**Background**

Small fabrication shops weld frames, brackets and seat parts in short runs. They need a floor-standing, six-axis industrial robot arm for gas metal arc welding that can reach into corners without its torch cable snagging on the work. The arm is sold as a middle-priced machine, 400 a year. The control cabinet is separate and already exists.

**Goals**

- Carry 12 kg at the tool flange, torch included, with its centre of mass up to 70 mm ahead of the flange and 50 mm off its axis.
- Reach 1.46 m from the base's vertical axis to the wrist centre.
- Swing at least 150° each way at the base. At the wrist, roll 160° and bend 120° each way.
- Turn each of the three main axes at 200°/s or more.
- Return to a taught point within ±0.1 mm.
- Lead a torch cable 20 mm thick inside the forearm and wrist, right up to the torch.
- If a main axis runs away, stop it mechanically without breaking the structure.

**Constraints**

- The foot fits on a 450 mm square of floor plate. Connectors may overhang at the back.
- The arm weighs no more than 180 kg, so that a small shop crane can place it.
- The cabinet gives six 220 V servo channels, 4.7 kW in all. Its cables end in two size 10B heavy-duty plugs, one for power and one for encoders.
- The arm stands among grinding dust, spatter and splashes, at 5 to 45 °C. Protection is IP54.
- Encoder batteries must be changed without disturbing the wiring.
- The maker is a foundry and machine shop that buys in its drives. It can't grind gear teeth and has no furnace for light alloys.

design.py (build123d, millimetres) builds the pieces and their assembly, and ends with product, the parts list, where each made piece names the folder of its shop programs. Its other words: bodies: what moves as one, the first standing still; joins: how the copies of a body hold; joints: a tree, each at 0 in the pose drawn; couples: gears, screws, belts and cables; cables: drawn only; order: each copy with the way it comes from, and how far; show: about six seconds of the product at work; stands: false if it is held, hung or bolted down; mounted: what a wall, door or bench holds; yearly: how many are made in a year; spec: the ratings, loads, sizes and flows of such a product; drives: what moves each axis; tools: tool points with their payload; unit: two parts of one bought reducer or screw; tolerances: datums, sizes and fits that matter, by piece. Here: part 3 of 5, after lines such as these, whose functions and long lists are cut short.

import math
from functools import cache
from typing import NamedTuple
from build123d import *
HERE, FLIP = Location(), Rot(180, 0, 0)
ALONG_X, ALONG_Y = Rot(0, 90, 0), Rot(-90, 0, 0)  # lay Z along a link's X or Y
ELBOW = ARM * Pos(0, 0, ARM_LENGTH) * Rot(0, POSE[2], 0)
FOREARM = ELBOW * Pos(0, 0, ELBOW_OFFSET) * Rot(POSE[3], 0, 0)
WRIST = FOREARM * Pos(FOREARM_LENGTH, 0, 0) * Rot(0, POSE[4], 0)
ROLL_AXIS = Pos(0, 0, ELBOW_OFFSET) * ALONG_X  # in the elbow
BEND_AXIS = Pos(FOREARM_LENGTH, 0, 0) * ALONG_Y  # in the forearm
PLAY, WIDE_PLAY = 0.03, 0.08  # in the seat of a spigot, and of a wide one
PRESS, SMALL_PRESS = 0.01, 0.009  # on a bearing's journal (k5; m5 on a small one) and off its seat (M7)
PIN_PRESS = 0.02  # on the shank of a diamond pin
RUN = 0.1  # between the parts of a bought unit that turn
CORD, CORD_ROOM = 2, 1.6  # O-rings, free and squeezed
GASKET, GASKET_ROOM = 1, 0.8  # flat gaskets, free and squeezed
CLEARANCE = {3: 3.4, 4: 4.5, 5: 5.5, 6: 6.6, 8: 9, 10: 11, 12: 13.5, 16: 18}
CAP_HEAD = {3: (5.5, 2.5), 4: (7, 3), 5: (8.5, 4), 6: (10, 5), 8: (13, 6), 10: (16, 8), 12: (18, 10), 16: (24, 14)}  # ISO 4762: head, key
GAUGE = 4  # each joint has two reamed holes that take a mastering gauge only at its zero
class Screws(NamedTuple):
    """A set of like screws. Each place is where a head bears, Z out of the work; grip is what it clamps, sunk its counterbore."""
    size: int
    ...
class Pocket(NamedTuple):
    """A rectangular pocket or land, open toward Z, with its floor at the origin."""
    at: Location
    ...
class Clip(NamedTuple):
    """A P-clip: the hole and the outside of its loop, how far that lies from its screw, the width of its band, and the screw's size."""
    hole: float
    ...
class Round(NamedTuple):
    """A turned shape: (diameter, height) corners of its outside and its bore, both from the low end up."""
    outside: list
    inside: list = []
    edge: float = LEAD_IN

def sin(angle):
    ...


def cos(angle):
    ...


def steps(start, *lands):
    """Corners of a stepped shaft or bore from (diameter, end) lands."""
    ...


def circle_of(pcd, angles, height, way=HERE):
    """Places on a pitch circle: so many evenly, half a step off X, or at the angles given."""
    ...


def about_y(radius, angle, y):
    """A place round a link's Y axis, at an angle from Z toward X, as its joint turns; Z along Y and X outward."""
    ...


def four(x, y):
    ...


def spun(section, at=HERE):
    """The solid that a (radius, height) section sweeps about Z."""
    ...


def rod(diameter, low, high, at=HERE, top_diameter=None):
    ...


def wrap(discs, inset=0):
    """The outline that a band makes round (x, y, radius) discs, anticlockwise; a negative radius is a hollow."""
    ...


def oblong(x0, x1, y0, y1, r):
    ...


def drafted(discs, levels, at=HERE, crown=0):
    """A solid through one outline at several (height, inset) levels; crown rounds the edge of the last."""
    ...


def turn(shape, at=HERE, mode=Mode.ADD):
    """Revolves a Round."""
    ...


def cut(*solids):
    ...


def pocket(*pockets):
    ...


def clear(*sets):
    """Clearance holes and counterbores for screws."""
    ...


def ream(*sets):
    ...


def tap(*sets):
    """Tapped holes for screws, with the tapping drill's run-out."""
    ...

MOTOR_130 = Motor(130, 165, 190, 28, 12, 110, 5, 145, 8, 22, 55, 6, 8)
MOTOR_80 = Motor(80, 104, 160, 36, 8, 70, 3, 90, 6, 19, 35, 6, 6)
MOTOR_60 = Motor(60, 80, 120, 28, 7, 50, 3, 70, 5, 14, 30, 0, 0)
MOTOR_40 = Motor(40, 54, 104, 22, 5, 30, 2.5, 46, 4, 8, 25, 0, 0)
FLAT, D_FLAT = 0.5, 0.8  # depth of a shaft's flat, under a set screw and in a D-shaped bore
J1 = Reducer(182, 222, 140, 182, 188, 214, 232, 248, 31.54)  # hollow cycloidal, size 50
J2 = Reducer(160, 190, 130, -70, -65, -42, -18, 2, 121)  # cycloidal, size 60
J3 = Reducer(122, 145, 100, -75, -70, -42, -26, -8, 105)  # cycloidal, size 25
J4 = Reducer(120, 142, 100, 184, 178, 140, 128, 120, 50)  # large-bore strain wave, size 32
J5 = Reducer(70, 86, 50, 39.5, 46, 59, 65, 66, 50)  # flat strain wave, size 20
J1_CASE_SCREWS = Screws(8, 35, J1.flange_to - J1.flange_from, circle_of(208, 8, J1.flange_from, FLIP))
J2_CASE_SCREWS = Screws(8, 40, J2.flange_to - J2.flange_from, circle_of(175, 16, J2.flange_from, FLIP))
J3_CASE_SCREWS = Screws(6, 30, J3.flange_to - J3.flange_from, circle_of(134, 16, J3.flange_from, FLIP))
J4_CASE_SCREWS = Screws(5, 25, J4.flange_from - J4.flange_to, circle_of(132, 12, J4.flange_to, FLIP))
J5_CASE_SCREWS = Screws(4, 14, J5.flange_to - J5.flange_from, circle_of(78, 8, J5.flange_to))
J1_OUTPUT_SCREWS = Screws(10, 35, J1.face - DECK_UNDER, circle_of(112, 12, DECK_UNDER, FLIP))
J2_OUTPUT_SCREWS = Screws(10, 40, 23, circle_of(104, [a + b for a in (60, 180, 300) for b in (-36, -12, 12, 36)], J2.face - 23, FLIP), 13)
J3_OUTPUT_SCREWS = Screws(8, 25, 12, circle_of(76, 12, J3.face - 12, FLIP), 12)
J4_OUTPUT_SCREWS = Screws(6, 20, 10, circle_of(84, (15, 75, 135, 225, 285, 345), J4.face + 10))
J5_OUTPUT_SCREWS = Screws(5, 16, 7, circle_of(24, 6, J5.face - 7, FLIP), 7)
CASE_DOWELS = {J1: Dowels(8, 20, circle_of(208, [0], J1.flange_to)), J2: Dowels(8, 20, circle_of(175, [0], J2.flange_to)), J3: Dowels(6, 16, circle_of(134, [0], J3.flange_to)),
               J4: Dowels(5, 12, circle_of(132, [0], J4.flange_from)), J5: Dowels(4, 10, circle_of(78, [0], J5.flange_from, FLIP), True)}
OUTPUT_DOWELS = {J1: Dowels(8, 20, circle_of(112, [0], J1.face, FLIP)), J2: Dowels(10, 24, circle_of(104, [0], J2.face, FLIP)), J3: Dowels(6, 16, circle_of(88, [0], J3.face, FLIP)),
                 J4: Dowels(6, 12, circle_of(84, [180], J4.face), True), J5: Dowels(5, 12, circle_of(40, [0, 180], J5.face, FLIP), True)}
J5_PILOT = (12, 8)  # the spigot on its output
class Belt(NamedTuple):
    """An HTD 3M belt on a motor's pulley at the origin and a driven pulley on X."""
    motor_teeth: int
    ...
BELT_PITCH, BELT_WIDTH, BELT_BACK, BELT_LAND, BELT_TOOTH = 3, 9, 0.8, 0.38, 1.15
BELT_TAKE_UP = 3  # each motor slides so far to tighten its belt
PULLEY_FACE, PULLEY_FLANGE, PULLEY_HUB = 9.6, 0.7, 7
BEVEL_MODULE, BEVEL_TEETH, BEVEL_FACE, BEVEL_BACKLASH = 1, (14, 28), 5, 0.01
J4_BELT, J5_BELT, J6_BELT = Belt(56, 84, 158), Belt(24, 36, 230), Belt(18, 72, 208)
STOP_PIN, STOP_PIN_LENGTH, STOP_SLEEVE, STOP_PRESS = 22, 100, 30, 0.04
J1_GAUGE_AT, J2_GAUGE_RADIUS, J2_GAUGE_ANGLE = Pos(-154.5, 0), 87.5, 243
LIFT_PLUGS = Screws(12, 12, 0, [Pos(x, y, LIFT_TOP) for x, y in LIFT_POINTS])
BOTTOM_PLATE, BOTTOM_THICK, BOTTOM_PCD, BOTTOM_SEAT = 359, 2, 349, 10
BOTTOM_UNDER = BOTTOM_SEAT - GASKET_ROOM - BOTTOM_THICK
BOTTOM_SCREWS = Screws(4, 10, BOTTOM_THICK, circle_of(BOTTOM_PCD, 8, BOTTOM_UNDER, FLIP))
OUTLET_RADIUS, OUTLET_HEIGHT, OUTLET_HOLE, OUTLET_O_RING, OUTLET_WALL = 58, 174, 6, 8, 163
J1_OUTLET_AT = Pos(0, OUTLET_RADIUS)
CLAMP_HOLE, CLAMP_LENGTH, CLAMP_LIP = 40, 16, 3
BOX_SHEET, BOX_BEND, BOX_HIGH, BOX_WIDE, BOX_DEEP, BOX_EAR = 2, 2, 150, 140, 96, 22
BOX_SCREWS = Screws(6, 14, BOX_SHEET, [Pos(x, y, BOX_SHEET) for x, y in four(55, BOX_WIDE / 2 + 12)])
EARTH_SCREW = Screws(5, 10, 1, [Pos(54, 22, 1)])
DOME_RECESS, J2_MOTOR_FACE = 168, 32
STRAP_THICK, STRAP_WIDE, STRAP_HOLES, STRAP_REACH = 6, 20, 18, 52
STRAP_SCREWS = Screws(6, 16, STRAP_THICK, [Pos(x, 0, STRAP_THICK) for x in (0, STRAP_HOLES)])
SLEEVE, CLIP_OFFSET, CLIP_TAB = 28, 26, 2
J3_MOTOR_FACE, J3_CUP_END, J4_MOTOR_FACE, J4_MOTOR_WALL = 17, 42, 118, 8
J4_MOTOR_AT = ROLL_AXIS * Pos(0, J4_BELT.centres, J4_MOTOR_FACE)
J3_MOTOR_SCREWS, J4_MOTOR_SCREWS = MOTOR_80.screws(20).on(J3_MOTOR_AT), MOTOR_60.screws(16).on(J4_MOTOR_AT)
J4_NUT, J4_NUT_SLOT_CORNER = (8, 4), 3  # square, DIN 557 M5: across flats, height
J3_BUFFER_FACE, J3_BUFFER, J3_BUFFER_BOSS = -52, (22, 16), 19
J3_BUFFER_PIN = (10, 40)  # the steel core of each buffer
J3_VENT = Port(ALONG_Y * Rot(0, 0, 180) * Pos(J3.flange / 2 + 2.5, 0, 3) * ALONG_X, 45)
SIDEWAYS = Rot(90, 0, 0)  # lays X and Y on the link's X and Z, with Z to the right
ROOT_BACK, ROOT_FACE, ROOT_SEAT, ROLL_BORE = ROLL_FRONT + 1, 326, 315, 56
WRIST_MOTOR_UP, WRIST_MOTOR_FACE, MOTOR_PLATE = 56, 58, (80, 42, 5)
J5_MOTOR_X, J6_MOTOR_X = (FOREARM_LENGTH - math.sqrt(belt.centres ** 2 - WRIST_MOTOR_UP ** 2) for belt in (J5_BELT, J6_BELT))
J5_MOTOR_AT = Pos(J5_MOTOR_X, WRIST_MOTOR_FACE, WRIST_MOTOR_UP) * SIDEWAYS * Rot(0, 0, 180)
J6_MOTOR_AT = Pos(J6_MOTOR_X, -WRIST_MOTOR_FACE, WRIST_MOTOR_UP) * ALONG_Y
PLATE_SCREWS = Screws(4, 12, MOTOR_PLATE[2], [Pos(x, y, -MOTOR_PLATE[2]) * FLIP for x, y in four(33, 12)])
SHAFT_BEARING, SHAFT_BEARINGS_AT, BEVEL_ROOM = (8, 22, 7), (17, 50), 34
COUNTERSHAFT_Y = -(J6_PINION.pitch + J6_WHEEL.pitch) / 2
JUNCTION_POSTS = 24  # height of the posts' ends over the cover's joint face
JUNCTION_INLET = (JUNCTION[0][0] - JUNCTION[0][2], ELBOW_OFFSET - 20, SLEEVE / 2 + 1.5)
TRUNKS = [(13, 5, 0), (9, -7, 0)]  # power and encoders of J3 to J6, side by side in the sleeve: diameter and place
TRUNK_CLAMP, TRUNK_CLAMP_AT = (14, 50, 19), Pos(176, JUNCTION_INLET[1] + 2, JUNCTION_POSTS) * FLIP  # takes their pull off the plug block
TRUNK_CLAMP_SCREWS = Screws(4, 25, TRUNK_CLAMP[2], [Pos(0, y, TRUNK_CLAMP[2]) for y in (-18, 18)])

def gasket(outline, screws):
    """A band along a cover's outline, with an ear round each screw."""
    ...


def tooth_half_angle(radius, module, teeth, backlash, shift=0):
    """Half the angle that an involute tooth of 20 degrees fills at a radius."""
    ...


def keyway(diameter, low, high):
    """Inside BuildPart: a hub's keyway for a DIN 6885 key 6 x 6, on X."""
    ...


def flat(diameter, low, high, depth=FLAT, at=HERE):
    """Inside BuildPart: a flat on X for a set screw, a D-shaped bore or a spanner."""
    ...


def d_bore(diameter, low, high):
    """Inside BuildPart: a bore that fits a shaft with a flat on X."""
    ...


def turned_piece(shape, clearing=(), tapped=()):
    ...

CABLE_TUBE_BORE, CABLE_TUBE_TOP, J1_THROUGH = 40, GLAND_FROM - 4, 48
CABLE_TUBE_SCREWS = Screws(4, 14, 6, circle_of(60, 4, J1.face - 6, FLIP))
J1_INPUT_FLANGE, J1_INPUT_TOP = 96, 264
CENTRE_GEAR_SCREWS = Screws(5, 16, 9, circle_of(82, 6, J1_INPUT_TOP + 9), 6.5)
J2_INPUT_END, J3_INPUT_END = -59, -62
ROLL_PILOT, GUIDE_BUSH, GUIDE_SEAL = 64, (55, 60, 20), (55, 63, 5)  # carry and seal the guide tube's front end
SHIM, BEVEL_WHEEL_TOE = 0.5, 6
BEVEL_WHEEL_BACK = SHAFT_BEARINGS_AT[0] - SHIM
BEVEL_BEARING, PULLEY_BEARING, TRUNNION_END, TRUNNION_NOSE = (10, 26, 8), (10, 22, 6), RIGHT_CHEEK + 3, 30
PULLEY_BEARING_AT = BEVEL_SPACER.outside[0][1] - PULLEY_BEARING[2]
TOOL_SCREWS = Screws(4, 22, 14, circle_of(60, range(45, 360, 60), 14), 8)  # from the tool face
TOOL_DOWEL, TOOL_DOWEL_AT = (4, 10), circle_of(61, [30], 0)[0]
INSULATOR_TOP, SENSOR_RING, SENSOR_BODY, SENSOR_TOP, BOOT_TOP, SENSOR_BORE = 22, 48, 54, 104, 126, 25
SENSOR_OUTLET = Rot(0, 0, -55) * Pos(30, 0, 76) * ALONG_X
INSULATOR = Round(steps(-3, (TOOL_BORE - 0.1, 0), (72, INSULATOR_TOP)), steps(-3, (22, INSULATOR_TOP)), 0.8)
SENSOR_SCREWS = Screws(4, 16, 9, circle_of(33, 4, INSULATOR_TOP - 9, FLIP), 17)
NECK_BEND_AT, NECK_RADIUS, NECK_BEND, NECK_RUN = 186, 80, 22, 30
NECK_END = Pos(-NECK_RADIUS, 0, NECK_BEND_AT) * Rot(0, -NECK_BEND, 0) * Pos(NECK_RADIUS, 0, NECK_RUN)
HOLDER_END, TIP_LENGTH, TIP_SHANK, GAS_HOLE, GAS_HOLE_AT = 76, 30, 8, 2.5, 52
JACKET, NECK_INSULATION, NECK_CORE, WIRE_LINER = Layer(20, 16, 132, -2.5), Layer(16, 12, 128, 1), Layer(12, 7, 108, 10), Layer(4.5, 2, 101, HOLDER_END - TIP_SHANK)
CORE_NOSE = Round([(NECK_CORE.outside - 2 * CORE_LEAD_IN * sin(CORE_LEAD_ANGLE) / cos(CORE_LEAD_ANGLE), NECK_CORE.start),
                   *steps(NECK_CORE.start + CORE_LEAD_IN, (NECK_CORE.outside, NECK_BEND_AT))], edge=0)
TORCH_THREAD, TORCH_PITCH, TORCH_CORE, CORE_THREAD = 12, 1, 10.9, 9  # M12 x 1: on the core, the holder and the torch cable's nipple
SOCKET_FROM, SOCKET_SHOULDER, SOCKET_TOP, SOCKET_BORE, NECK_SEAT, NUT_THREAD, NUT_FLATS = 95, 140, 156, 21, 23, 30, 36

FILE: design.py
NECK_SOCKET = Round(steps(SOCKET_FROM, (SENSOR_BORE - PLAY, BOOT_TOP), (NUT_THREAD, SOCKET_SHOULDER), (NUT_THREAD - 2.4, SOCKET_SHOULDER + 3), (NUT_THREAD, SOCKET_TOP)),
                    steps(SOCKET_FROM, (SOCKET_BORE, JACKET.start - 1), (NECK_SEAT, SOCKET_TOP)))
# A flat under the first of these screws clocks the socket in the sensor, and the index pin clocks the neck in the socket.
SOCKET_SCREW, SOCKET_FLAT_TO = (5, 6), BOOT_TOP - 3
SOCKET_SCREWS_AT = [Rot(0, 0, angle) * Pos((SENSOR_BORE - PLAY) / 2 - depth + SOCKET_SCREW[1], 0, BOOT_TOP - 7) * ALONG_X for angle, depth in ((0, FLAT), (-60, 0))]
INDEX_PIN, INDEX_PIN_AT = (3, 5), Pos(-JACKET.outside / 2 - 0.1, 0, JACKET.start + 4) * Rot(0, -90, 0)
NECK_COLLAR = Round(steps(JACKET.start, (NECK_SEAT - PLAY, SOCKET_TOP), (27.5, SOCKET_TOP + 4)), steps(JACKET.start, (JACKET.outside + 0.1, SOCKET_TOP + 4)), 0.3)
INDEX_SLOT = Pocket(Pos(-NECK_SEAT / 2 + 1, 0, JACKET.start + 7) * FLIP, 9, INDEX_PIN[0] + 0.02, 8, 1.3)
NECK_NUT = Round([(NUT_FLATS, SOCKET_SHOULDER + 2), (NUT_FLATS + 4, SOCKET_SHOULDER + 4), (NUT_FLATS + 4, SOCKET_TOP + 6), (NUT_FLATS - 2, SOCKET_TOP + 9)],
                 steps(SOCKET_SHOULDER + 2, (NUT_THREAD, SOCKET_TOP + 4), (JACKET.outside + 1, SOCKET_TOP + 9)))
NUT_SCREW_AT = Pos(0, 0, SOCKET_TOP + 2) * Rot(0, 0, -90) * ALONG_X * Pos(0, 0, NECK_COLLAR.outside[-1][0] / 2)  # bears on the clocked collar and so locks the nut
NUT_SCREW = Screws(3, 5, 0.75, [NUT_SCREW_AT * Pos(0, 0, 5)])
STEM, STEM_FROM, STEM_SHOULDER, STEM_TO, STEM_HEAD, STEM_FLATS = 18, 82, 92, 127, 20, 17
STEM_BORE, STEM_FLOOR, BAND_GROOVE, STEM_GROOVE = NECK_CORE.outside + 0.1, 105, (110, 120), (122, 124.7)
# Stem and bush slide in by hand. Two insulating cross pins hold them in the socket against pull and turn, and the sensor's bore keeps the pins in.
STEM_PLAY, STEM_PIN_HOLE, STEM_PIN_FLOOR, STEM_PIN_LENGTH = 0.05, 4, 5, 7
STEM_PINS_AT = [Rot(0, 0, angle) * Pos(0, 0, SOCKET_FROM + 5) * ALONG_X for angle in (0, 180)]
STEM_PIN = Round(steps(STEM_PIN_FLOOR, (STEM_PIN_HOLE - STEM_PLAY, STEM_PIN_FLOOR + STEM_PIN_LENGTH)), edge=0.3)
STEM_BUSH = Round(steps(STEM_SHOULDER, (SENSOR_BORE - 1, SOCKET_FROM), (SOCKET_BORE - STEM_PLAY, JACKET.start - 1)), steps(STEM_SHOULDER, (STEM + STEM_PLAY, JACKET.start - 1)), 0.4)
POWER_STEM = Round(steps(STEM_FROM, (STEM_HEAD, STEM_SHOULDER), (STEM, STEM_TO)),
                   steps(STEM_FROM, (TORCH_THREAD, STEM_SHOULDER), (2.5, WIRE_LINER.start), (WIRE_LINER.outside + 0.1, STEM_FLOOR), (STEM_BORE, BAND_GROOVE[0]), (STEM_BORE + 1.2, BAND_GROOVE[1]),
                         (STEM_BORE, STEM_GROOVE[0]), (NECK_CORE.outside + 2 * CORD_ROOM, STEM_GROOVE[1]), (STEM_BORE, STEM_TO)), 0)
STEM_GAS_HOLE, STEM_GAS_HOLES = 2, circle_of(8.4, (90, 270), STEM_FLOOR)
HOLDER_SHOULDER, HOLDER_THREAD_END, HOLDER_STEM, HOLDER_FLATS, HOLDER_FLATS_FROM = 13, 27, 10.5, 9, 69
TIP_HOLDER = Round(steps(2, (15, HOLDER_SHOULDER), (HOLDER_STEM, HOLDER_SHOULDER + 2), (TORCH_THREAD, HOLDER_THREAD_END), (HOLDER_STEM, HOLDER_END)),
                   steps(2, (TORCH_THREAD, NECK_CORE.beyond), (NECK_CORE.bore, 60), (6, HOLDER_END)), 0.3)
SLEEVE_GROOVE, SEAT_BORE = (20.8, 25.2), 16
SEAT_SCREW_AT = Pos(0, 0, sum(SLEEVE_GROOVE) / 2) * Rot(0, 0, 45) * ALONG_X * Pos(0, 0, 11.5)
NECK_SLEEVE = Round(steps(-2, (20.5, 16), (SEAT_BORE - 0.05, SLEEVE_GROOVE[0]), (15, SLEEVE_GROOVE[1]), (SEAT_BORE - 0.05, 40)),
                    steps(-2, (NECK_INSULATION.outside + 0.1, HOLDER_SHOULDER), (TORCH_THREAD, 40)), 0.4)
NOZZLE_SEAT = Round(steps(16, (23, 30), (18.6, 32), (20, 40)), steps(16, (SEAT_BORE, 40)), 0.4)
NOZZLE = Round([(23, 30), (23, 56), (21, 58), (21, 72), (18, 108)], [(20, 30), (20, 43), (15, 46), (15, 108)], 0.3)
NOZZLE_KNURL = (46, 55)


def make_torch_insulator():
    with BuildPart() as insulator:
        turn(INSULATOR)
        clear(TOOL_SCREWS, SENSOR_SCREWS)
        cut(rod(TOOL_DOWEL[0] + 0.1, 0, TOOL_DOWEL[1] / 2 + 1, TOOL_DOWEL_AT))
    return insulator.part


def spanner_flats(diameter, across, low, high):
    """Inside BuildPart: two flats, on X."""
    for angle in (0, 180):
        flat(diameter, low, high, (diameter - across) / 2, Rot(0, 0, angle))


def stem_pin_holes():
    """Inside BuildPart: the holes of both cross pins."""
    cut(*(rod(STEM_PIN_HOLE, STEM_PIN_FLOOR, SENSOR_BORE / 2, at) for at in STEM_PINS_AT))


def make_neck_socket():
    with BuildPart() as socket:
        turn(NECK_SOCKET)
        stem_pin_holes()
        flat(SENSOR_BORE - PLAY, SOCKET_FROM, SOCKET_FLAT_TO)
        cut(rod(INDEX_PIN[0], 0, INDEX_PIN[1] + 1, INDEX_PIN_AT))
    return socket.part


def make_stem_bush():
    with BuildPart() as bush:
        turn(STEM_BUSH)
        stem_pin_holes()
    return bush.part


def make_stem_pin():
    return turned_piece(STEM_PIN)


def make_power_stem():
    with BuildPart() as stem:
        turn(POWER_STEM)
        stem_pin_holes()
        spanner_flats(STEM_HEAD, STEM_FLATS, STEM_FROM, STEM_SHOULDER - 2)
        add([rod(STEM_GAS_HOLE, STEM_SHOULDER - STEM_FLOOR, 0, place) for place in STEM_GAS_HOLES], mode=Mode.SUBTRACT)
    return stem.part


def make_neck_collar():
    with BuildPart() as collar:
        turn(NECK_COLLAR)
        pocket(INDEX_SLOT)
    return collar.part


def make_neck_nut():
    with BuildPart() as nut:
        turn(NECK_NUT)
        with BuildSketch(Plane.XY.offset(SOCKET_SHOULDER)):
            RegularPolygon(NUT_FLATS / 2, 6, major_radius=False)
        extrude(amount=30, mode=Mode.INTERSECT)
        cut(rod(NUT_SCREW.size, -1, 6, NUT_SCREW_AT))
    return nut.part


def neck_tube(layer):
    end = (NECK_END * Pos(0, 0, layer.beyond)).position
    with BuildPart() as tube:
        with BuildLine(Plane.XZ):
            Line((0, layer.start), (0, NECK_BEND_AT))
            bend = CenterArc((-NECK_RADIUS, NECK_BEND_AT), NECK_RADIUS, 0, NECK_BEND)
            Line(bend @ 1, (end.X, end.Z))
        with BuildSketch(Plane.XY.offset(layer.start)):
            Circle(layer.outside / 2)
            Circle(layer.bore / 2, mode=Mode.SUBTRACT)
        sweep()
    return tube.part


def make_gooseneck():
    return neck_tube(JACKET)


def make_neck_insulation():
    return neck_tube(NECK_INSULATION)


def make_neck_core():
    with BuildPart() as core:
        add(neck_tube(NECK_CORE))
        cut(spun([*((d / 2, z) for d, z in CORE_NOSE.outside[:2]), (NECK_CORE.outside, NECK_CORE.start)]))
    return core.part


def make_wire_liner():
    return neck_tube(WIRE_LINER)


def make_tip_holder():
    with BuildPart() as holder:
        turn(TIP_HOLDER)
        spanner_flats(HOLDER_STEM, HOLDER_FLATS, HOLDER_FLATS_FROM, HOLDER_END)
        cut(rod(GAS_HOLE, -8, 8, Pos(0, 0, GAS_HOLE_AT) * ALONG_Y))
    return holder.part


def make_neck_sleeve():
    return turned_piece(NECK_SLEEVE)


def make_nozzle_seat():
    with BuildPart() as seat:
        turn(NOZZLE_SEAT)
        cut(rod(4, -5, 1, SEAT_SCREW_AT))
    return seat.part


def make_nozzle():
    return turned_piece(NOZZLE)


# ---------------------------------------------------------------- sheet metal and the battery board
BOX_OPENING, PLATE_SIZE, CONNECTOR_CUTOUT, CONNECTOR_SPACING = (104, 96), (134, 124, 4), (36, 60), 30
PLATE_CORNER, CLINCH_HOLE, BOX_GUSSET = 7, 5.4, 6
BOX_ENDS_AT = [Plane.YZ.offset(x).location for x in (-BOX_HIGH / 2, BOX_HIGH / 2 - BOX_SHEET)]
PLATE_UNDER = BOX_DEEP + GASKET_ROOM
PLATE_TOP = PLATE_UNDER + PLATE_SIZE[2]
CONNECTOR_PLATE_SCREWS = Screws(4, 10, PLATE_SIZE[2], [Pos(x, y, PLATE_TOP) for x, y in four(58, 54)])
CLINCH_NUTS = [Pos(p.position.X, p.position.Y, BOX_DEEP - BOX_SHEET) * FLIP for p in CONNECTOR_PLATE_SCREWS.places]
CONNECTORS_AT = [Pos(x, 0, PLATE_TOP + GASKET_ROOM) for x in (-CONNECTOR_SPACING, CONNECTOR_SPACING)]
CONNECTOR_FLANGE = (43, 93, 4)
CONNECTOR_SCREWS = Screws(4, 10, 4, [Pos(x, y, 4) for x, y in four(16, 41.5)])  # size 10B housing, holes 83 x 32
BOARD, BOARD_HOLES, BOARD_PLUG, STANDOFF, STANDOFF_THREAD = (84, 54, 1.6), four(37, 22), (0, 17), (4.2, 8), 4
CELL_ROWS, HOLDER_PEG, HOLDER_PEGS = (1.5, -16.5), 2.64, ((-23.25, 6), (23.25, -6))  # AA holders, Keystone 2460
# The cells' board sits on a lid in the box's left wall, so that they are changed with the harness untouched and the power on
LID, LID_OPENING, LID_OPENING_CORNER = (122, 76), (92, 60), 3
BOARD_WALL = Pos(0, BOX_WIDE / 2, BOX_DEEP / 2) * SIDEWAYS
LID_AT = BOARD_WALL * Pos(0, 0, -GASKET_ROOM - BOX_SHEET)  # on its outer face, Z into the box
LID_SCREWS = Screws(4, 8, BOX_SHEET, [Pos(x, y) * FLIP for x, y in four(54, 29)])
LID_NUTS = [BOARD_WALL * Pos(p.position.X, p.position.Y, BOX_SHEET) for p in LID_SCREWS.places]
CLAMP_BAR, CLAMP_BAR_AT = (56, BOX_WIDE - 2 * BOX_SHEET, 4), Pos(0, 0, BOX_BEND + BOX_SHEET)  # welded across the box's mouth
BOARD_SCREWS = Screws(3, 5, BOARD[2], [Pos(x, y, STANDOFF[1] + BOARD[2]) for x, y in BOARD_HOLES])
WRIST_MOTOR_SCREWS = MOTOR_40.screws(10)
HARNESS_CLIP = Clip(SLEEVE + 0.2, SLEEVE + 5, CLIP_OFFSET, 15, 6)
CLIP_SCREW = Screws(HARNESS_CLIP.screw, 8, CLIP_TAB, [Pos(0, 0, CLIP_TAB)])
# The elbow's strap is bent outward, so that the harness leaves near the J3 axis and shares that joint's turn between bend and twist.
STRAP_BEND, STRAP_BEND_AT, STRAP_BEND_RADIUS, STRAP_LEG = 60, 35, 6, 15
STRAP_BEND_AXIS = Pos(STRAP_BEND_AT, 0, STRAP_THICK + STRAP_BEND_RADIUS)
STRAP_KNEE = STRAP_BEND_AXIS * Rot(0, -STRAP_BEND, 0) * Pos(0, 0, -STRAP_THICK - STRAP_BEND_RADIUS)  # on the underside, where the bend ends


def make_connector_box():
    half, t, outer = BOX_WIDE / 2, BOX_SHEET, BOX_BEND + BOX_SHEET
    with BuildPart() as box:
        with BuildSketch(Plane.YZ) as hat:  # the back, the sides and their ears
            Polygon((-half - BOX_EAR, 0), (t - half, 0), (t - half, BOX_DEEP - t), (half - t, BOX_DEEP - t), (half - t, 0), (half + BOX_EAR, 0), (half + BOX_EAR, t),
                    (half, t), (half, BOX_DEEP), (-half, BOX_DEEP), (-half, t), (-half - BOX_EAR, t), align=None)
            for corners, radius in ((((half - t, 0), (half, BOX_DEEP)), outer), (((half, t), (half - t, BOX_DEEP - t)), BOX_BEND)):
                fillet([v for v in hat.vertices() if (round(abs(v.X)), round(v.Y)) in corners], radius)
        extrude(amount=BOX_HIGH / 2 - t, both=True)
        with BuildSketch(Plane.XY.offset(BOX_DEEP)):
            RectangleRounded(*BOX_OPENING, 5)
        extrude(amount=-t, mode=Mode.SUBTRACT)
        clear(BOX_SCREWS)
        pocket(Pocket(BOARD_WALL, *LID_OPENING, t, LID_OPENING_CORNER))
        add([rod(CLINCH_HOLE, -t, 0, at) for at in CLINCH_NUTS + LID_NUTS], mode=Mode.SUBTRACT)
    return box.part


def make_battery_lid():
    with BuildPart() as lid:
        with BuildSketch():
            RectangleRounded(*LID, PLATE_CORNER)
            with Locations(*BOARD_HOLES):
                Circle(STANDOFF[0] / 2, mode=Mode.SUBTRACT)
        extrude(amount=BOX_SHEET)
        clear(LID_SCREWS)
    return lid.part


def make_lid_gasket():
    x, y = LID[0] / 2, LID[1] / 2
    return gasket(oblong(-x, x, -y, y, PLATE_CORNER), LID_SCREWS)


def make_clamp_bar():
    with BuildPart() as bar:
        with BuildSketch():
            Rectangle(*CLAMP_BAR[:2])
            Circle(CLAMP_HOLE / 2, mode=Mode.SUBTRACT)
        extrude(amount=CLAMP_BAR[2])
    return bar.part


def make_box_end():
    """Welded on all round; its gussets close the bends of the ears."""
    half = BOX_WIDE / 2
    side = [(half + BOX_GUSSET, 0), (half + BOX_GUSSET, BOX_SHEET), (half, BOX_SHEET + BOX_GUSSET), (half, BOX_DEEP)]
    with BuildPart() as end:
        with BuildSketch() as outline:
            Polygon(*side, *[(-x, y) for x, y in side[::-1]], align=None)
            fillet(outline.vertices().group_by(Axis.Y)[-1], BOX_BEND + BOX_SHEET)
        extrude(amount=BOX_SHEET)
    return end.part

def make_box_gasket():
    with BuildPart() as band:
        with BuildSketch():
            RectangleRounded(BOX_HIGH + 4, BOX_WIDE + 2 * BOX_EAR, 3)
            RectangleRounded(BOX_HIGH - 12, BOX_WIDE - 4, 3, mode=Mode.SUBTRACT)
            with Locations(*[(p.position.X, p.position.Y) for p in BOX_SCREWS.places]):
                Circle(CLEARANCE[BOX_SCREWS.size] / 2, mode=Mode.SUBTRACT)
        extrude(amount=GASKET)
    return band.part


def make_connector_plate():
    with BuildPart() as plate:
        with BuildSketch(Plane.XY.offset(PLATE_UNDER)):
            RectangleRounded(*PLATE_SIZE[:2], PLATE_CORNER)
            with Locations((-CONNECTOR_SPACING, 0), (CONNECTOR_SPACING, 0)):
                RectangleRounded(*CONNECTOR_CUTOUT, 2, mode=Mode.SUBTRACT)
        extrude(amount=PLATE_SIZE[2])
        clear(CONNECTOR_PLATE_SCREWS)
        tap(*(CONNECTOR_SCREWS.on(at) for at in CONNECTORS_AT))
    return plate.part


def make_plate_gasket():
    x, y = PLATE_SIZE[0] / 2, PLATE_SIZE[1] / 2
    return gasket(oblong(-x, x, -y, y, PLATE_CORNER), CONNECTOR_PLATE_SCREWS)


def make_bottom_plate():
    with BuildPart() as plate:
        with BuildSketch(Plane.XY.offset(BOTTOM_UNDER)):
            Circle(BOTTOM_PLATE / 2)
        extrude(amount=BOTTOM_THICK)
        clear(BOTTOM_SCREWS)
    return plate.part


def make_bottom_gasket():
    with BuildPart() as band:
        with BuildSketch():
            Circle(BOTTOM_PLATE / 2)
            Circle(BOTTOM_PCD - BOTTOM_PLATE / 2, mode=Mode.SUBTRACT)
            with Locations(*[(p.position.X, p.position.Y) for p in BOTTOM_SCREWS.places]):
                Circle(CLEARANCE[BOTTOM_SCREWS.size] / 2, mode=Mode.SUBTRACT)
        extrude(amount=GASKET)
    return band.part


def make_battery_board():
    with BuildPart() as board:
        with BuildSketch():
            Rectangle(*BOARD[:2])
            with Locations(*BOARD_HOLES):
                Circle(1.6, mode=Mode.SUBTRACT)
            with Locations(*[(x, y + row) for x, y in HOLDER_PEGS for row in CELL_ROWS]):
                Circle(HOLDER_PEG / 2, mode=Mode.SUBTRACT)
        extrude(amount=BOARD[2])
    return board.part


def make_harness_strap():
    with BuildPart() as strap:
        with BuildSketch():
            with Locations((STRAP_REACH / 2, 0)):
                SlotCenterToCenter(STRAP_REACH, STRAP_WIDE)
        extrude(amount=STRAP_THICK)
        clear(STRAP_SCREWS)
        cut(rod(CLIP_SCREW.size, 0, STRAP_THICK, Pos(STRAP_REACH, 0)))
    return strap.part


def make_elbow_strap():
    with BuildPart() as strap:
        for at, length in ((Pos(STRAP_BEND_AT, 0) * Rot(0, 0, 180), STRAP_BEND_AT), (STRAP_KNEE, STRAP_LEG)):
            with BuildSketch(Plane(at)):
                SlotCenterToCenter(2 * length, STRAP_WIDE)
                split(bisect_by=Plane.YZ)
            extrude(amount=STRAP_THICK)
        with BuildSketch(Plane.YZ.offset(STRAP_BEND_AT)):
            Rectangle(STRAP_WIDE, STRAP_THICK, align=(Align.CENTER, Align.MIN))
        revolve(axis=Axis(STRAP_BEND_AXIS.position, (0, -1, 0)), revolution_arc=STRAP_BEND)
        clear(STRAP_SCREWS)
        cut(rod(CLIP_SCREW.size, 0, STRAP_THICK, STRAP_KNEE * Pos(STRAP_LEG, 0)))
    return strap.part


def make_motor_plate():
    """Slotted, so that the motor slides to tighten its belt."""
    with BuildPart() as plate:
        with BuildSketch():
            RectangleRounded(*MOTOR_PLATE[:2], 3)
            Circle(MOTOR_40.pilot / 2 + 0.1, mode=Mode.SUBTRACT)
            with Locations(*[(p.position.X, p.position.Y) for p in PLATE_SCREWS.places]):
                SlotCenterToCenter(BELT_TAKE_UP, CLEARANCE[PLATE_SCREWS.size], mode=Mode.SUBTRACT)
        extrude(amount=-MOTOR_PLATE[2])
        tap(WRIST_MOTOR_SCREWS)
    return plate.part


# ---------------------------------------------------------------- bought: servo motors with brake and encoder
def motor_rooms(m):
    """Rotor diameter, its ends, the brake's diameter and where it begins, and the end of the frame."""
    frame = m.length - m.cap
    return round(0.42 * m.square), m.flange + 6, round(0.66 * frame), round(0.66 * m.square), round(0.72 * frame), frame


def motor_sockets(m):
    """The tops of the power and the encoder socket, Z outward."""
    frame = m.length - m.cap
    return [Pos(m.square * (0.66 if m.square > 40 else 0.59), 0, z) * ALONG_X for z in (frame - 0.3 * m.square, frame + m.cap / 2)]


def socket_on(m, at, length):
    with BuildSketch(Plane(at)) as plug:
        RectangleRounded(length, 0.3 * m.square, 0.04 * m.square)
    extrude(plug.sketch, -0.25 * m.square)


@cache
def make_motor_frame(m):
    rotor, low, high, brake, brake_from, frame = motor_rooms(m)
    notch, corner = CAP_HEAD[m.screw][0] / 2 + 0.6, m.pcd / 2 * cos(45)
    with BuildPart() as motor:
        with BuildSketch():
            Rectangle(m.square, m.square)
            Circle(m.diagonal / 2, mode=Mode.INTERSECT)
        extrude(amount=m.flange)
        with BuildSketch(Plane.XY.offset(m.flange)):
            Rectangle(m.square, m.square)
            with Locations(*four(corner - notch + 20, corner - notch + 20)):
                RectangleRounded(40, 40, notch, mode=Mode.SUBTRACT)
            if m.square >= 80:  # cooling grooves
                for a in (0, 90, 180, 270):
                    with Locations(Rot(0, 0, a)):
                        with Locations(*[(m.square / 2, side * k * m.square) for side in (1, -1) for k in (0.2, 0.26)]):
                            Rectangle(0.05 * m.square, 0.03 * m.square, mode=Mode.SUBTRACT)
        extrude(amount=frame - m.flange)
        add(rod(m.pilot - PLAY, -m.pilot_height, 0))
        socket_on(m, motor_sockets(m)[0], 0.34 * m.square)
        journal = m.shaft + 4 + 2 * RUN
        turn(Round(steps(-m.pilot_height, (journal, low - RUN), (rotor + 1, high + RUN), (m.shaft + 2 * RUN, brake_from), (brake, frame)), edge=0), mode=Mode.SUBTRACT)
        clear(m.screws(0))
    return motor.part


@cache
def make_motor_brake(m):
    _, _, _, brake, brake_from, frame = motor_rooms(m)
    return turned_piece(Round(steps(brake_from, (brake, frame)), steps(brake_from, (m.shaft + 1, brake_from + 4), (0.8 * brake, brake_from + 8), (m.shaft + 1, frame)), 0))


@cache
def make_motor_encoder(m):
    frame, side = m.length - m.cap, m.square * (0.9 if m.square > 80 else 1)
    with BuildPart() as encoder:
        with BuildSketch(Plane.XY.offset(frame)) as cap:
            Rectangle(side, side)
            chamfer(cap.vertices(), side - (m.pcd - CAP_HEAD[m.screw][0] - 1.2) / math.sqrt(2))
            if m.square > 80:  # ribs
                with PolarLocations(side / 2, 4):
                    with GridLocations(0, 11, 1, 5):
                        Rectangle(8, 4, mode=Mode.SUBTRACT)
        extrude(amount=m.cap)
        socket_on(m, motor_sockets(m)[1], 0.6 * m.cap)
        cut(rod(0.66 * m.square, frame + 3, m.length - 4), rod(m.shaft + 1, frame, frame + 3))
        if m.square > 40:  # the cap's four sunk screws
            for at in circle_of(0.82 * m.square, 4, m.length):
                cut(rod(0.09 * m.square, -3, 0, at) - rod(0.07 * m.square, -3, -0.5, at))
    return encoder.part


def key_slot(m):
    """The middle and the length of a shaft's key."""
    return (m.shoulder - m.shaft_length) / 2, 40 if m.shaft_length > 40 else 22


def end_thread(m):
    return Screws(m.end_screw, 2 * m.end_screw, 0, [Pos(0, 0, -m.shaft_length) * FLIP])


@cache
def make_motor_rotor(m):
    """The shaft with its magnets, brake disc and code disc."""
    rotor, low, high, brake, brake_from, frame = motor_rooms(m)
    with BuildPart() as shaft:
        turn(Round(steps(-m.shaft_length, (m.shaft - 0.01, m.shoulder), (m.shaft + 4, low), (rotor, high), (m.shaft, brake_from + 4.2), (0.8 * brake - 1, brake_from + 7.8),
                         (m.shaft, frame + 8), (0.55 * m.square, frame + 10)), edge=0.3))
        if m.key:
            add(make_key(m), mode=Mode.SUBTRACT)
            tap(end_thread(m))
        else:
            flat(m.shaft, -m.shaft_length, m.shoulder - 2)
    return shaft.part


@cache
def make_key(m):
    middle, length = key_slot(m)
    with BuildPart() as key:
        with BuildSketch(Plane.YZ.offset(m.shaft / 2 - 3.5)):
            with Locations((0, middle)):
                SlotOverall(length, m.key, rotation=90)
        extrude(amount=m.key)
    return key.part


# ---------------------------------------------------------------- bought: reducers, each a case, an output on its main bearing and an input
J4_PULLEY_AT, WRIST_PULLEY_AT = 89, 66.5
PULLEY_LENGTH = PULLEY_HUB + PULLEY_FACE + 2 * PULLEY_FLANGE
INPUTS = {
    J1: Round(steps(200, (70, 220), (76, 226), (70, J1_INPUT_TOP - 10), (J1_INPUT_FLANGE - PLAY, J1_INPUT_TOP)), steps(200, (50, J1_INPUT_TOP))),
    J2: Round(steps(J2_INPUT_END, (24, -46), (30, -42), (24, -30), (40, J2_MOTOR_FACE + MOTOR_130.shoulder)), steps(J2_INPUT_END, (9, -24), (MOTOR_130.shaft, J2_MOTOR_FACE + MOTOR_130.shoulder))),
    J3: Round(steps(J3_INPUT_END, (18, -46), (24, -42), (18, -25), (32, J3_MOTOR_FACE + MOTOR_80.shoulder)), steps(J3_INPUT_END, (6.6, -19), (MOTOR_80.shaft, J3_MOTOR_FACE + MOTOR_80.shoulder))),
    J4: Round(steps(J4_PULLEY_AT - 1, (64, J4_PULLEY_AT + PULLEY_LENGTH), (68, 124), (74, 130), (68, 138), (80, 152)), steps(J4_PULLEY_AT - 1, (ROLL_BORE, 152))),
    J5: Round(steps(54, (40, 58), (10, 61), (18, 64), (10, 84)))}
THROUGH = {J1: J1_THROUGH, J2: 24, J3: 18, J4: ROLL_BORE, J5: 0}
END_WALL = {J4: 14, J5: 7}  # carries the input of a strain wave unit
OUTPUT_THREADS = {J1: [J1_OUTPUT_SCREWS, CABLE_TUBE_SCREWS], J2: [J2_OUTPUT_SCREWS], J3: [J3_OUTPUT_SCREWS], J4: [J4_OUTPUT_SCREWS], J5: [J5_OUTPUT_SCREWS]}
CASE_SCREWS = {J1: J1_CASE_SCREWS, J2: J2_CASE_SCREWS, J3: J3_CASE_SCREWS, J4: J4_CASE_SCREWS, J5: J5_CASE_SCREWS}


def running_room(outside):
    """The room in which a stepped shaft turns."""
    return [rod(d + 2 * RUN, low - RUN, high + RUN) for (d, low), (_, high) in zip(outside[::2], outside[1::2])]


def output_outside(r):
    way = math.copysign(1, r.spigot - r.face)
    corners = steps(r.face, (r.output - r.play, r.skirt + 4 * way), (r.output + 8, r.skirt + 9 * way), (r.output - r.play, r.spigot - way * (END_WALL.get(r, 0) + 2 * RUN)))
    return corners[::int(way)]


def make_reducer_case(r):
    corners = steps(r.skirt, (r.body - r.play, r.flange_from), (r.flange, r.flange_to), (r.body - r.play, r.spigot))
    with BuildPart() as case:
        turn(Round(corners if r.spigot > r.skirt else corners[::-1]))
        cut(*running_room(output_outside(r)), *running_room(INPUTS[r].outside))
        if r not in END_WALL:
            cut(rod(r.output + 2 * RUN - r.play, r.spigot - 1, r.spigot + 1))
        clear(CASE_SCREWS[r])
        ream(CASE_DOWELS[r].under)
        if r == J2:  # a spare pin hole takes the gauge
            cut(rod(GAUGE, 0, 8, Rot(90, 0, 0) * about_y(J2_GAUGE_RADIUS, J2_GAUGE_ANGLE, r.flange_from)))
    return case.part


def make_reducer_output(r):
    with BuildPart() as output:
        turn(Round(output_outside(r)))
        cut(*running_room(INPUTS[r].outside))
        if THROUGH[r]:
            cut(rod(THROUGH[r], min(r.face, r.spigot), max(r.face, r.spigot)))
        if r == J1:  # the grease's way past the discs, drawn straight
            cut(rod(OUTLET_HOLE, r.face, r.spigot, J1_OUTLET_AT))
        if r == J4:
            cut(rod(ROLL_PILOT, r.face - 3.5, r.face))
        if r == J5:
            turn(Round(steps(r.face - J5_PILOT[1], (J5_PILOT[0] - PLAY, r.face + 1))))
        tap(*OUTPUT_THREADS[r])
        ream(OUTPUT_DOWELS[r].under)
    return output.part


def make_reducer_input(r):
    with BuildPart() as shaft:
        turn(INPUTS[r])
        (bore_d, low), (_, high) = INPUTS[r].inside[-2:] or INPUTS[r].outside[-2:]
        if r == J1:
            tap(CENTRE_GEAR_SCREWS)
        elif r == J4:
            flat(64, J4_PULLEY_AT - 1, J4_PULLEY_AT + PULLEY_HUB)
        elif r == J5:
            flat(10, WRIST_PULLEY_AT, high)
        else:
            keyway(bore_d, low, high)
    return shaft.part


# ---------------------------------------------------------------- bought: belts, pulleys, bevel gears
J4_BELT_AT = ELBOW * ROLL_AXIS * Pos(0, J4_BELT.centres, J4_PULLEY_AT + PULLEY_LENGTH - PULLEY_FLANGE - PULLEY_FACE / 2) * Rot(0, 0, -90)
WRIST_BELT_Y = WRIST_PULLEY_AT + PULLEY_LENGTH - PULLEY_FLANGE - PULLEY_FACE / 2
J5_BELT_AT, J6_BELT_AT = (FOREARM * Pos(x, y, WRIST_MOTOR_UP) * SIDEWAYS * Rot(0, 0, -math.degrees(math.asin(WRIST_MOTOR_UP / belt.centres)))
                          for x, y, belt in ((J5_MOTOR_X, WRIST_BELT_Y, J5_BELT), (J6_MOTOR_X, -WRIST_BELT_Y, J6_BELT)))


class Pulley(NamedTuple):
    belt: Belt
    belt_at: Location
    driven: bool
    at: Location
    bore: float

    @property
    def screw_at(self):
        """The top of the set screw, which bears on the shaft's flat."""
        return Pos(self.bore / 2 - FLAT + 4, 0, PULLEY_HUB / 2) * ALONG_X


ON_WRIST_MOTOR = Pos(0, 0, WRIST_MOTOR_FACE - WRIST_PULLEY_AT) * FLIP
BEVEL_SHAFT_AT = WRIST * ALONG_Y * FLIP
PULLEYS = {
    "J4 motor pulley": Pulley(J4_BELT, J4_BELT_AT, False, ELBOW * J4_MOTOR_AT * Pos(0, 0, J4_PULLEY_AT - J4_MOTOR_FACE), MOTOR_60.shaft),
    "J4 driven pulley": Pulley(J4_BELT, J4_BELT_AT, True, ELBOW * ROLL_AXIS * Pos(0, 0, J4_PULLEY_AT), 64),
    "J5 motor pulley": Pulley(J5_BELT, J5_BELT_AT, False, FOREARM * J5_MOTOR_AT * ON_WRIST_MOTOR, MOTOR_40.shaft),
    "J5 driven pulley": Pulley(J5_BELT, J5_BELT_AT, True, FOREARM * BEND_AXIS * Pos(0, 0, WRIST_PULLEY_AT), 10),
    "J6 motor pulley": Pulley(J6_BELT, J6_BELT_AT, False, FOREARM * J6_MOTOR_AT * ON_WRIST_MOTOR, MOTOR_40.shaft),
    "J6 driven pulley": Pulley(J6_BELT, J6_BELT_AT, True, BEVEL_SHAFT_AT * Pos(0, 0, WRIST_PULLEY_AT), BEVEL_BEARING[0])}
# The J6 driven pulley is dished over the trunnion's nose, and a lock nut clamps it and both inner rings on the pinion's shank.
DISHED_PULLEY = PULLEYS["J6 driven pulley"]
SET_PULLEYS = [p for p in PULLEYS.values() if p is not DISHED_PULLEY]
LOCK_NUT, LOCK_NUT_AT, LOCK_NUT_PITCH = (18, 4), 81, 0.75  # KM0


def on_belt(belt, along, out):
    """The point that lies so far along the pitch line, clockwise from the top of the motor's pulley, and so far outside it."""
    (small, large), centres = belt.radii, belt.centres
    a = math.asin((small - large) / centres)
    run, wrapped = centres * math.cos(a), large * (math.pi - 2 * a)
    along %= belt.teeth * BELT_PITCH
    if along < run:
        return (small + out) * math.sin(a) + along * math.cos(a), (small + out) * math.cos(a) - along * math.sin(a)
    if along < run + wrapped:
        t = math.pi / 2 - a - (along - run) / large
        return centres + (large + out) * math.cos(t), (large + out) * math.sin(t)
    if along < 2 * run + wrapped:
        back = along - run - wrapped
        return centres + (large + out) * math.sin(a) - back * math.cos(a), -(large + out) * math.cos(a) - back * math.sin(a)
    t = a - math.pi / 2 - (along - 2 * run - wrapped) / small
    return (small + out) * math.cos(t), (small + out) * math.sin(t)


def make_belt(belt):
    tooth = [(-0.95, 0), (-0.5, BELT_TOOTH), (0.5, BELT_TOOTH), (0.95, 0)]
    inside = [on_belt(belt, k * BELT_PITCH + u, -BELT_LAND - depth) for k in range(belt.teeth) for u, depth in tooth]
    back = wrap([(0, 0, belt.radii[0] + BELT_BACK), (belt.centres, 0, belt.radii[1] + BELT_BACK)])
    with BuildPart() as loop:
        extrude(Face(back, [Wire.make_polygon(inside)]).moved(Pos(0, 0, -BELT_WIDTH / 2)), BELT_WIDTH, dir=(0, 0, 1))
    return loop.part


def make_pulley(p):
    teeth, r = p.belt[p.driven], p.belt.radii[p.driven] - BELT_LAND
    in_mesh = (p.at.inverse() * p.belt_at * Pos(*on_belt(p.belt, (p.belt.teeth // 2 - 2 if p.driven else -2) * BELT_PITCH, 0))).position
    phase = math.degrees(math.atan2(in_mesh.Y, in_mesh.X))
    groove = [(r, -1.1), (r - 1.28, -0.6), (r - 1.28, 0.6), (r, 1.1)]
    rim = [Vector(d, 0).rotate(Axis.Z, phase + 360 * k / teeth + math.degrees(u / r)) for k in range(teeth) for d, u in groove]
    with BuildPart() as pulley:
        with BuildSketch(Plane.XY.offset(PULLEY_HUB + PULLEY_FLANGE)):
            Polygon(*rim, align=None)
        extrude(amount=PULLEY_FACE)
        # A driven pulley has no flange on the side that faces its cover, so that the belt slides on.
        flanges = [PULLEY_HUB, PULLEY_LENGTH - PULLEY_FLANGE]
        add([rod(2 * r + 4, z, z + PULLEY_FLANGE) for z in ([flanges[p.belt == J4_BELT]] if p.driven else flanges)])
        if p is DISHED_PULLEY:
            hub = -PULLEY_BEARING_AT - WRIST_PULLEY_AT
            cut(spun([(0, 0), (TRUNNION_NOSE / 2 + 1, 0), (TRUNNION_NOSE / 2 + 1, hub + 0.5), (6.5, hub + 0.5), (6.5, hub), (0, hub)]),
                rod(LOCK_NUT[0] + 8, LOCK_NUT_AT - WRIST_PULLEY_AT, PULLEY_LENGTH))
            d_bore(p.bore, 0, PULLEY_LENGTH)
        else:
            add(rod(p.bore + 9, 0, PULLEY_HUB + PULLEY_FLANGE))
            cut(rod(p.bore, 0, PULLEY_LENGTH), rod(4, -5, 2, p.screw_at))
    return pulley.part


def bevel_teeth(teeth, mate, shift, phase):
    """Inside BuildPart: straight bevel teeth with their apex at the origin. Gives the height of the gear's back."""
    m, cone = BEVEL_MODULE, math.degrees(math.atan2(teeth, mate))
    virtual, scale_in = teeth / cos(cone), 1 - BEVEL_FACE / (m * math.hypot(teeth, mate) / 2)

    def on_back_cone(height):
        return m * teeth / 2 + height * cos(cone), m * mate / 2 - height * sin(cone)
    root, tip = (shift - 1.25) * m, (shift + 0.9) * m
    flank = []
    for height in (root, shift * m - 0.5 * m, shift * m + 0.25 * m, tip + 0.05):
        radius, z = on_back_cone(height)
        flank.append((radius / z, tooth_half_angle(m * virtual / 2 + height, m, virtual, BEVEL_BACKLASH, shift) / cos(cone)))
    star = [(slope, phase + 360 * k / teeth + side * half) for k in range(teeth) for side in (-1, 1) for slope, half in flank[::-side]]
    (r_tip, z_tip), (r_back, z_back) = on_back_cone(tip), on_back_cone(root - 0.4)
    add(Solid.make_loft([Wire.make_polygon([(s * z * cos(a), s * z * sin(a), z) for s, a in star]) for z in (scale_in * z_tip - 0.2, z_back + 0.2)], ruled=True))
    add(spun([(0, z_back), (0, scale_in * z_back), (scale_in * r_back, scale_in * z_back), (scale_in * r_tip, scale_in * z_tip), (r_tip, z_tip), (r_back, z_back)]), mode=Mode.INTERSECT)
    return z_back


def make_bevel_pinion():
    """With its shank; heights from the countershaft's axis."""
    shoulder, journal_end, end = (COUNTERSHAFT_Y - y for y in (TRUNNION_END + SHIM, PULLEY_BEARING_AT, -LOCK_NUT_AT - LOCK_NUT[1]))
    with BuildPart() as pinion:
        back = bevel_teeth(*BEVEL_TEETH, 0.3, 0)
        turn(Round(steps(back, (12.5, shoulder), (BEVEL_BEARING[0] + SMALL_PRESS, journal_end), (BEVEL_BEARING[0], end)), edge=0.15))
        flat(BEVEL_BEARING[0], journal_end, end, D_FLAT)
    return pinion.part


def make_bevel_wheel():
    with BuildPart() as wheel:
        back = bevel_teeth(*BEVEL_TEETH[::-1], -0.3, 180 / BEVEL_TEETH[1])
        add(rod(14, back - 1, BEVEL_WHEEL_BACK))
        cut(rod(16, 0, BEVEL_WHEEL_TOE))
        d_bore(SHAFT_BEARING[0], 0, BEVEL_WHEEL_BACK)
    return wheel.part


# ---------------------------------------------------------------- bought: bearings, seals, fasteners and fittings
END_CAP = 3.5


@cache
def make_bearing_ring(size, inner):
    """The row of balls or rollers is drawn as a ridge on the inner ring."""
    bore_d, outer_d, width = size
    pitch, ball, middle = (bore_d + outer_d) / 4, min(outer_d - bore_d, 2 * width) * 0.13, width / 2
    split, edge = pitch - ball * 0.5, 0.3
    with BuildPart() as ring:
        if inner:
            add(spun([(bore_d / 2 + edge, 0), (split, 0), (split, middle - ball), (pitch, middle - ball), (pitch + ball, middle), (pitch, middle + ball), (split, middle + ball),
                      (split, width), (bore_d / 2 + edge, width), (bore_d / 2, width - edge), (bore_d / 2, edge)]))
        else:
            add(spun([(pitch + 0.08, 0), (outer_d / 2 - edge, 0), (outer_d / 2, edge), (outer_d / 2, width - edge), (outer_d / 2 - edge, width), (pitch + 0.08, width),
                      (pitch + 0.08, middle + ball), (pitch + ball + 0.08, middle), (pitch + 0.08, middle - ball)]))
    return ring.part


def make_lip_seal(size):
    shaft, outer, width = size[0] / 2, size[1] / 2, size[2]
    with BuildPart() as seal:
        add(spun([(outer - 1.4, 0), (outer - 0.3, 0), (outer, 0.3), (outer, width), (shaft + 0.6, width), (shaft - 0.2, 1.5), (shaft + 0.6, 0.6), (shaft + 1.6, 0.6), (shaft + 1.8, width - 1.4), (outer - 1.4, width - 1.4)]))
    return seal.part


@cache
def make_o_ring(bore_d):
    with BuildPart() as ring:
        Torus((bore_d + CORD) / 2, CORD / 2)
    return ring.part


def make_ring(bore_d, outside, width):
    """A shim, a washer or a plain bush."""
    return turned_piece(Round(steps(0, (outside, width)), steps(0, (bore_d, width)), 0.5 if width > 2 else 0))


def make_lock_nut():
    with BuildPart() as nut:
        turn(Round([(13.5, 0), (LOCK_NUT[0], 1), (LOCK_NUT[0], LOCK_NUT[1])], steps(0, (BEVEL_BEARING[0], LOCK_NUT[1])), 0.3))
        with PolarLocations(LOCK_NUT[0] / 2, 4):
            Box(4, 3, 3 * LOCK_NUT[1], mode=Mode.SUBTRACT)
    return nut.part


def make_contact_band():
    """Its louvres are drawn as one bow, 0.2 into the neck's core."""
    (low, high), groove, core = BAND_GROOVE, POWER_STEM.inside[8][0] / 2, NECK_CORE.outside / 2
    middle = (low + high) / 2
    with BuildPart() as band:
        add(spun([(groove - 0.3, low), (groove, low), (core + 0.1, middle), (groove, high), (groove - 0.3, high), (core - 0.2, middle)]))
        cut(Solid.make_box(groove + 1, 4, high - low, Plane((0, -2, low))))  # the gap between the strip's ends
    return band.part


def hexagon_socket(flats, top, depth):
    with BuildSketch(Plane.XY.offset(top)) as socket:
        RegularPolygon(flats / 2, 6, major_radius=False)
    extrude(socket.sketch, -depth, mode=Mode.SUBTRACT)


@cache
def make_cap_screw(size, length):
    head, key = CAP_HEAD[size]
    with BuildPart() as screw:
        turn(Round([(size * 0.8, -length), (size, size * 0.1 - length), (size, 0), (head, 0), (head, size * 0.9), (head - size * 0.2, size)], edge=0))
        hexagon_socket(key, size, size * 0.55)
    return screw.part


@cache
def make_set_screw(size, length):
    with BuildPart() as screw:
        turn(Round(steps(-length, (size, 0)), edge=size / 10))
        hexagon_socket(size / 2, 0, size / 2)
    return screw.part


@cache
def make_taper_plug():
    p = J3_VENT
    with BuildPart() as plug:
        turn(Round(steps(-p.plug, (p.size, 0))))
        hexagon_socket(5, 0, 4)
    return plug.part

@cache
def make_square_nut():
    """Its flat side bears on both edges of the screw's slot."""
    flats, height = J4_NUT
    hole, corner = J4_MOTOR_SCREWS.size / 2, 0.75 * flats
    with BuildPart() as nut:
        with BuildSketch():
            Rectangle(flats, flats)
        extrude(amount=height)
        add(spun([(hole, 0), (corner, 0), (corner, height - 1), (flats / 2, height), (hole, height)]), mode=Mode.INTERSECT)
    return nut.part


@cache
def make_clinch_nut():
    return turned_piece(Round(steps(-0.9, (CLINCH_HOLE, 0), (7.9, 2)), steps(-0.9, (4, 2)), 0))


def make_stop_sleeve(length):
    return make_ring(STOP_PIN - 0.4, STOP_SLEEVE, length)


@cache
def make_lifting_plug():
    with BuildPart() as plug:
        turn(Round(steps(-LIFT_PLUGS.length, (LIFT_PLUGS.size, 0), (22, 3)), edge=0.8))
        hexagon_socket(8, 3, 6)
    return plug.part


@cache
def make_hole_plug(hole):
    return turned_piece(Round(steps(-6, (hole + 0.3, 0), (hole + 3, hole / 8 + 0.5))))


@cache
def make_pin(diameter, length):
    return turned_piece(Round(steps(0, (diameter, length)), edge=diameter / 10))


@cache
def make_diamond_pin(diameter, length):
    """A round shank under the origin, and a head over it that bears on two lands, on Y, and is relieved along X."""
    half, head, edge, land = length / 2, diameter - PLAY, diameter / 10, diameter / 5
    tip = head / 2 + land / 2 * cos(30) / sin(30)
    waist = tip * sin(30) / cos(30)
    with BuildPart() as pin:
        turn(Round([(diameter - 2 * edge, -half), *steps(edge - half, (diameter + PIN_PRESS, 0), (head, half - edge)), (head - 2 * edge, half)], edge=0))
        with BuildSketch():
            Circle(diameter)
            Polygon((waist, 0), (0, tip), (-waist, 0), (0, -tip), align=None, mode=Mode.SUBTRACT)
        extrude(amount=half, mode=Mode.SUBTRACT)
    return pin.part


@cache
def make_standoff():
    """Blind, so that the lid stays shut."""
    return turned_piece(Round(steps(0, STANDOFF), steps(0, (0, STANDOFF[1] - STANDOFF_THREAD), (BOARD_SCREWS.size, STANDOFF[1])), 0))


@cache
def make_buffer():
    with BuildPart() as buffer:
        turn(Round(steps(0, J3_BUFFER), edge=0))
        fillet(buffer.edges().sort_by(Axis.Z)[-1], 2)
        cut(rod(J3_BUFFER_PIN[0] - 0.4, 0, J3_BUFFER[1]))
    return buffer.part


def make_end_cap(hole):
    return turned_piece(Round(steps(0, (hole, END_CAP)), [(hole - 4, 0), (hole - 4, 2), (0, 2), (0, END_CAP)], 0.3))


@cache
def make_p_clip(c):
    """Its screw is on Z; the harness runs along X."""
    r = c.outside / 2
    with BuildPart() as clip:
        with BuildSketch(Plane.YZ):
            with Locations((c.offset, r)):
                Circle(r)
            with Locations((-c.width / 2, 0)):
                Rectangle(c.offset + c.width / 2, CLIP_TAB, align=Align.MIN)
            with Locations((c.offset, r)):
                Circle(c.hole / 2, mode=Mode.SUBTRACT)
        extrude(amount=c.width / 2, both=True)
        cut(rod(CLEARANCE[c.screw], 0, CLIP_TAB))
    return clip.part


def make_cable_clamp(hole, length, cables, lip=None):
    """A split rubber insert that grips each cable where it passes a hole, round or (length, width, corner). lip: the height at which a flange begins."""
    with BuildPart() as clamp:
        with BuildSketch():
            if isinstance(hole, tuple):
                RectangleRounded(hole[0] + 0.4, hole[1] + 0.4, hole[2] + 0.2)
            else:
                Circle(hole / 2 + 0.2)
            for d, x, y in cables:
                with Locations((x, y)):
                    Circle(d / 2, mode=Mode.SUBTRACT)
        extrude(amount=length)
        if lip is not None:
            turn(Round(steps(lip, (hole + 10, lip + CLAMP_LIP)), steps(lip, (hole, lip + CLAMP_LIP)), 0))
    return clamp.part


def make_trunk_clamp():
    """Two halves that its screws draw onto both cables."""
    length, width, height = TRUNK_CLAMP
    with BuildPart() as clamp:
        with BuildSketch():
            RectangleRounded(length, width, 3)
        extrude(amount=height)
        for d, side, _ in TRUNKS:
            cut(rod(d, -length, length, Pos(0, side, JUNCTION_POSTS - JUNCTION_INLET[2]) * ALONG_X))
        clear(TRUNK_CLAMP_SCREWS)
    return clamp.part


def make_earth_lug():
    with BuildPart() as lug:
        with BuildSketch():
            with Locations((0, 6)):
                SlotCenterToCenter(12, 9.5, rotation=90)
        extrude(amount=EARTH_SCREW.grip)
        add(rod(5.6, 8, 17, Pos(0, 0, 3) * ALONG_Y))
        cut(rod(CLEARANCE[EARTH_SCREW.size], 0, 1))
    return lug.part


@cache
def make_connector(pins):
    """A heavy-duty bulkhead connector, size 10B, with its locking levers and an insert of pins (power) or sockets (encoders), so that the two can't be swapped."""
    with BuildPart() as connector:
        with BuildSketch():
            RectangleRounded(*CONNECTOR_FLANGE)
        extrude(amount=CONNECTOR_SCREWS.grip)
        with BuildSketch():
            RectangleRounded(43, 73, 5)
        extrude(amount=29)
        with BuildSketch():
            RectangleRounded(34, 57, 2)
        extrude(amount=-16)
        with Locations((0, -39, 22), (0, 39, 22)):
            Box(20, 6, 10)
        with BuildSketch(Plane.XY.offset(29)):
            RectangleRounded(37, 66, 3)
            RectangleRounded(27, 50, 2, mode=Mode.SUBTRACT)
        extrude(amount=-14, mode=Mode.SUBTRACT)
        with BuildSketch(Plane.XY.offset(29)):
            if pins:
                RectangleRounded(27, 50, 2)
            with GridLocations(4.2, 6.5, 6, 7):
                Rectangle(*[1.6 if pins else 2.2] * 2, mode=Mode.SUBTRACT if pins else Mode.ADD)
        extrude(amount=-14 if pins else -8, mode=Mode.SUBTRACT)
        clear(CONNECTOR_SCREWS)
    return connector.part


@cache
def make_connector_gasket():
    with BuildPart() as band:
        with BuildSketch():
            RectangleRounded(*CONNECTOR_FLANGE)
            RectangleRounded(*CONNECTOR_CUTOUT, 2, mode=Mode.SUBTRACT)
            with Locations(*[(p.position.X, p.position.Y) for p in CONNECTOR_SCREWS.places]):
                Circle(CLEARANCE[CONNECTOR_SCREWS.size] / 2, mode=Mode.SUBTRACT)
        extrude(amount=GASKET)
    return band.part


def make_plug_block(length, width, height, screws):
    """A housing for keyed in-line plugs, with two ears."""
    reach = screws.places[-1].position
    with BuildPart() as block:
        with BuildSketch():
            SlotCenterToCenter(2 * math.hypot(reach.X, reach.Y), 11, rotation=90 * (abs(reach.Y) > 1))
        extrude(amount=screws.grip)
        with BuildSketch():
            RectangleRounded(length, width, 3)
        extrude(amount=height)
        chamfer(block.edges().group_by(Axis.Z)[-1], 1)
        clear(screws)
    return block.part


def make_sensor_base():
    return turned_piece(Round([(52, INSULATOR_TOP), (52, INSULATOR_TOP + 6), (49, INSULATOR_TOP + 12), (50, INSULATOR_TOP + 17), (46, SENSOR_RING)], steps(INSULATOR_TOP, (SENSOR_BORE, SENSOR_RING))), tapped=[SENSOR_SCREWS])


def make_sensor_ring():
    return turned_piece(Round(steps(SENSOR_RING, (42, SENSOR_BODY)), steps(SENSOR_RING, (SENSOR_BORE, SENSOR_BODY))))


def make_sensor_body():
    with BuildPart() as sensor:
        turn(Round(steps(SENSOR_BODY, (46, SENSOR_BODY + 10), (43, SENSOR_TOP - 8), (40, SENSOR_TOP - 6), (47, SENSOR_TOP)), steps(SENSOR_BODY, (SENSOR_BORE, SENSOR_TOP)), 1))
        add(drafted(oblong(-8, 8, 62, 88, 7), [(18, 0), (31, 0.5)], Rot(0, 0, 225) * ALONG_Y * FLIP, crown=2))  # switch housing
        add(rod(9, -12, 0, SENSOR_OUTLET))
        add(drafted(oblong(20, 27, -4, 4, 1.5), [(SENSOR_TOP - 5, 0), (SENSOR_TOP - 1, 0)], Rot(0, 0, -45)))  # ear of the clamp ring
    return sensor.part


def make_sensor_nose():
    with BuildPart() as nose:
        turn(Round([(41, SENSOR_TOP), (41, SENSOR_TOP + 8), (35, SENSOR_TOP + 12), (37, SENSOR_TOP + 16), (31, BOOT_TOP)], steps(SENSOR_TOP, (SENSOR_BORE, BOOT_TOP))))
        add([rod(SOCKET_SCREW[0], -8, 3, at) for at in SOCKET_SCREWS_AT], mode=Mode.SUBTRACT)
    return nose.part
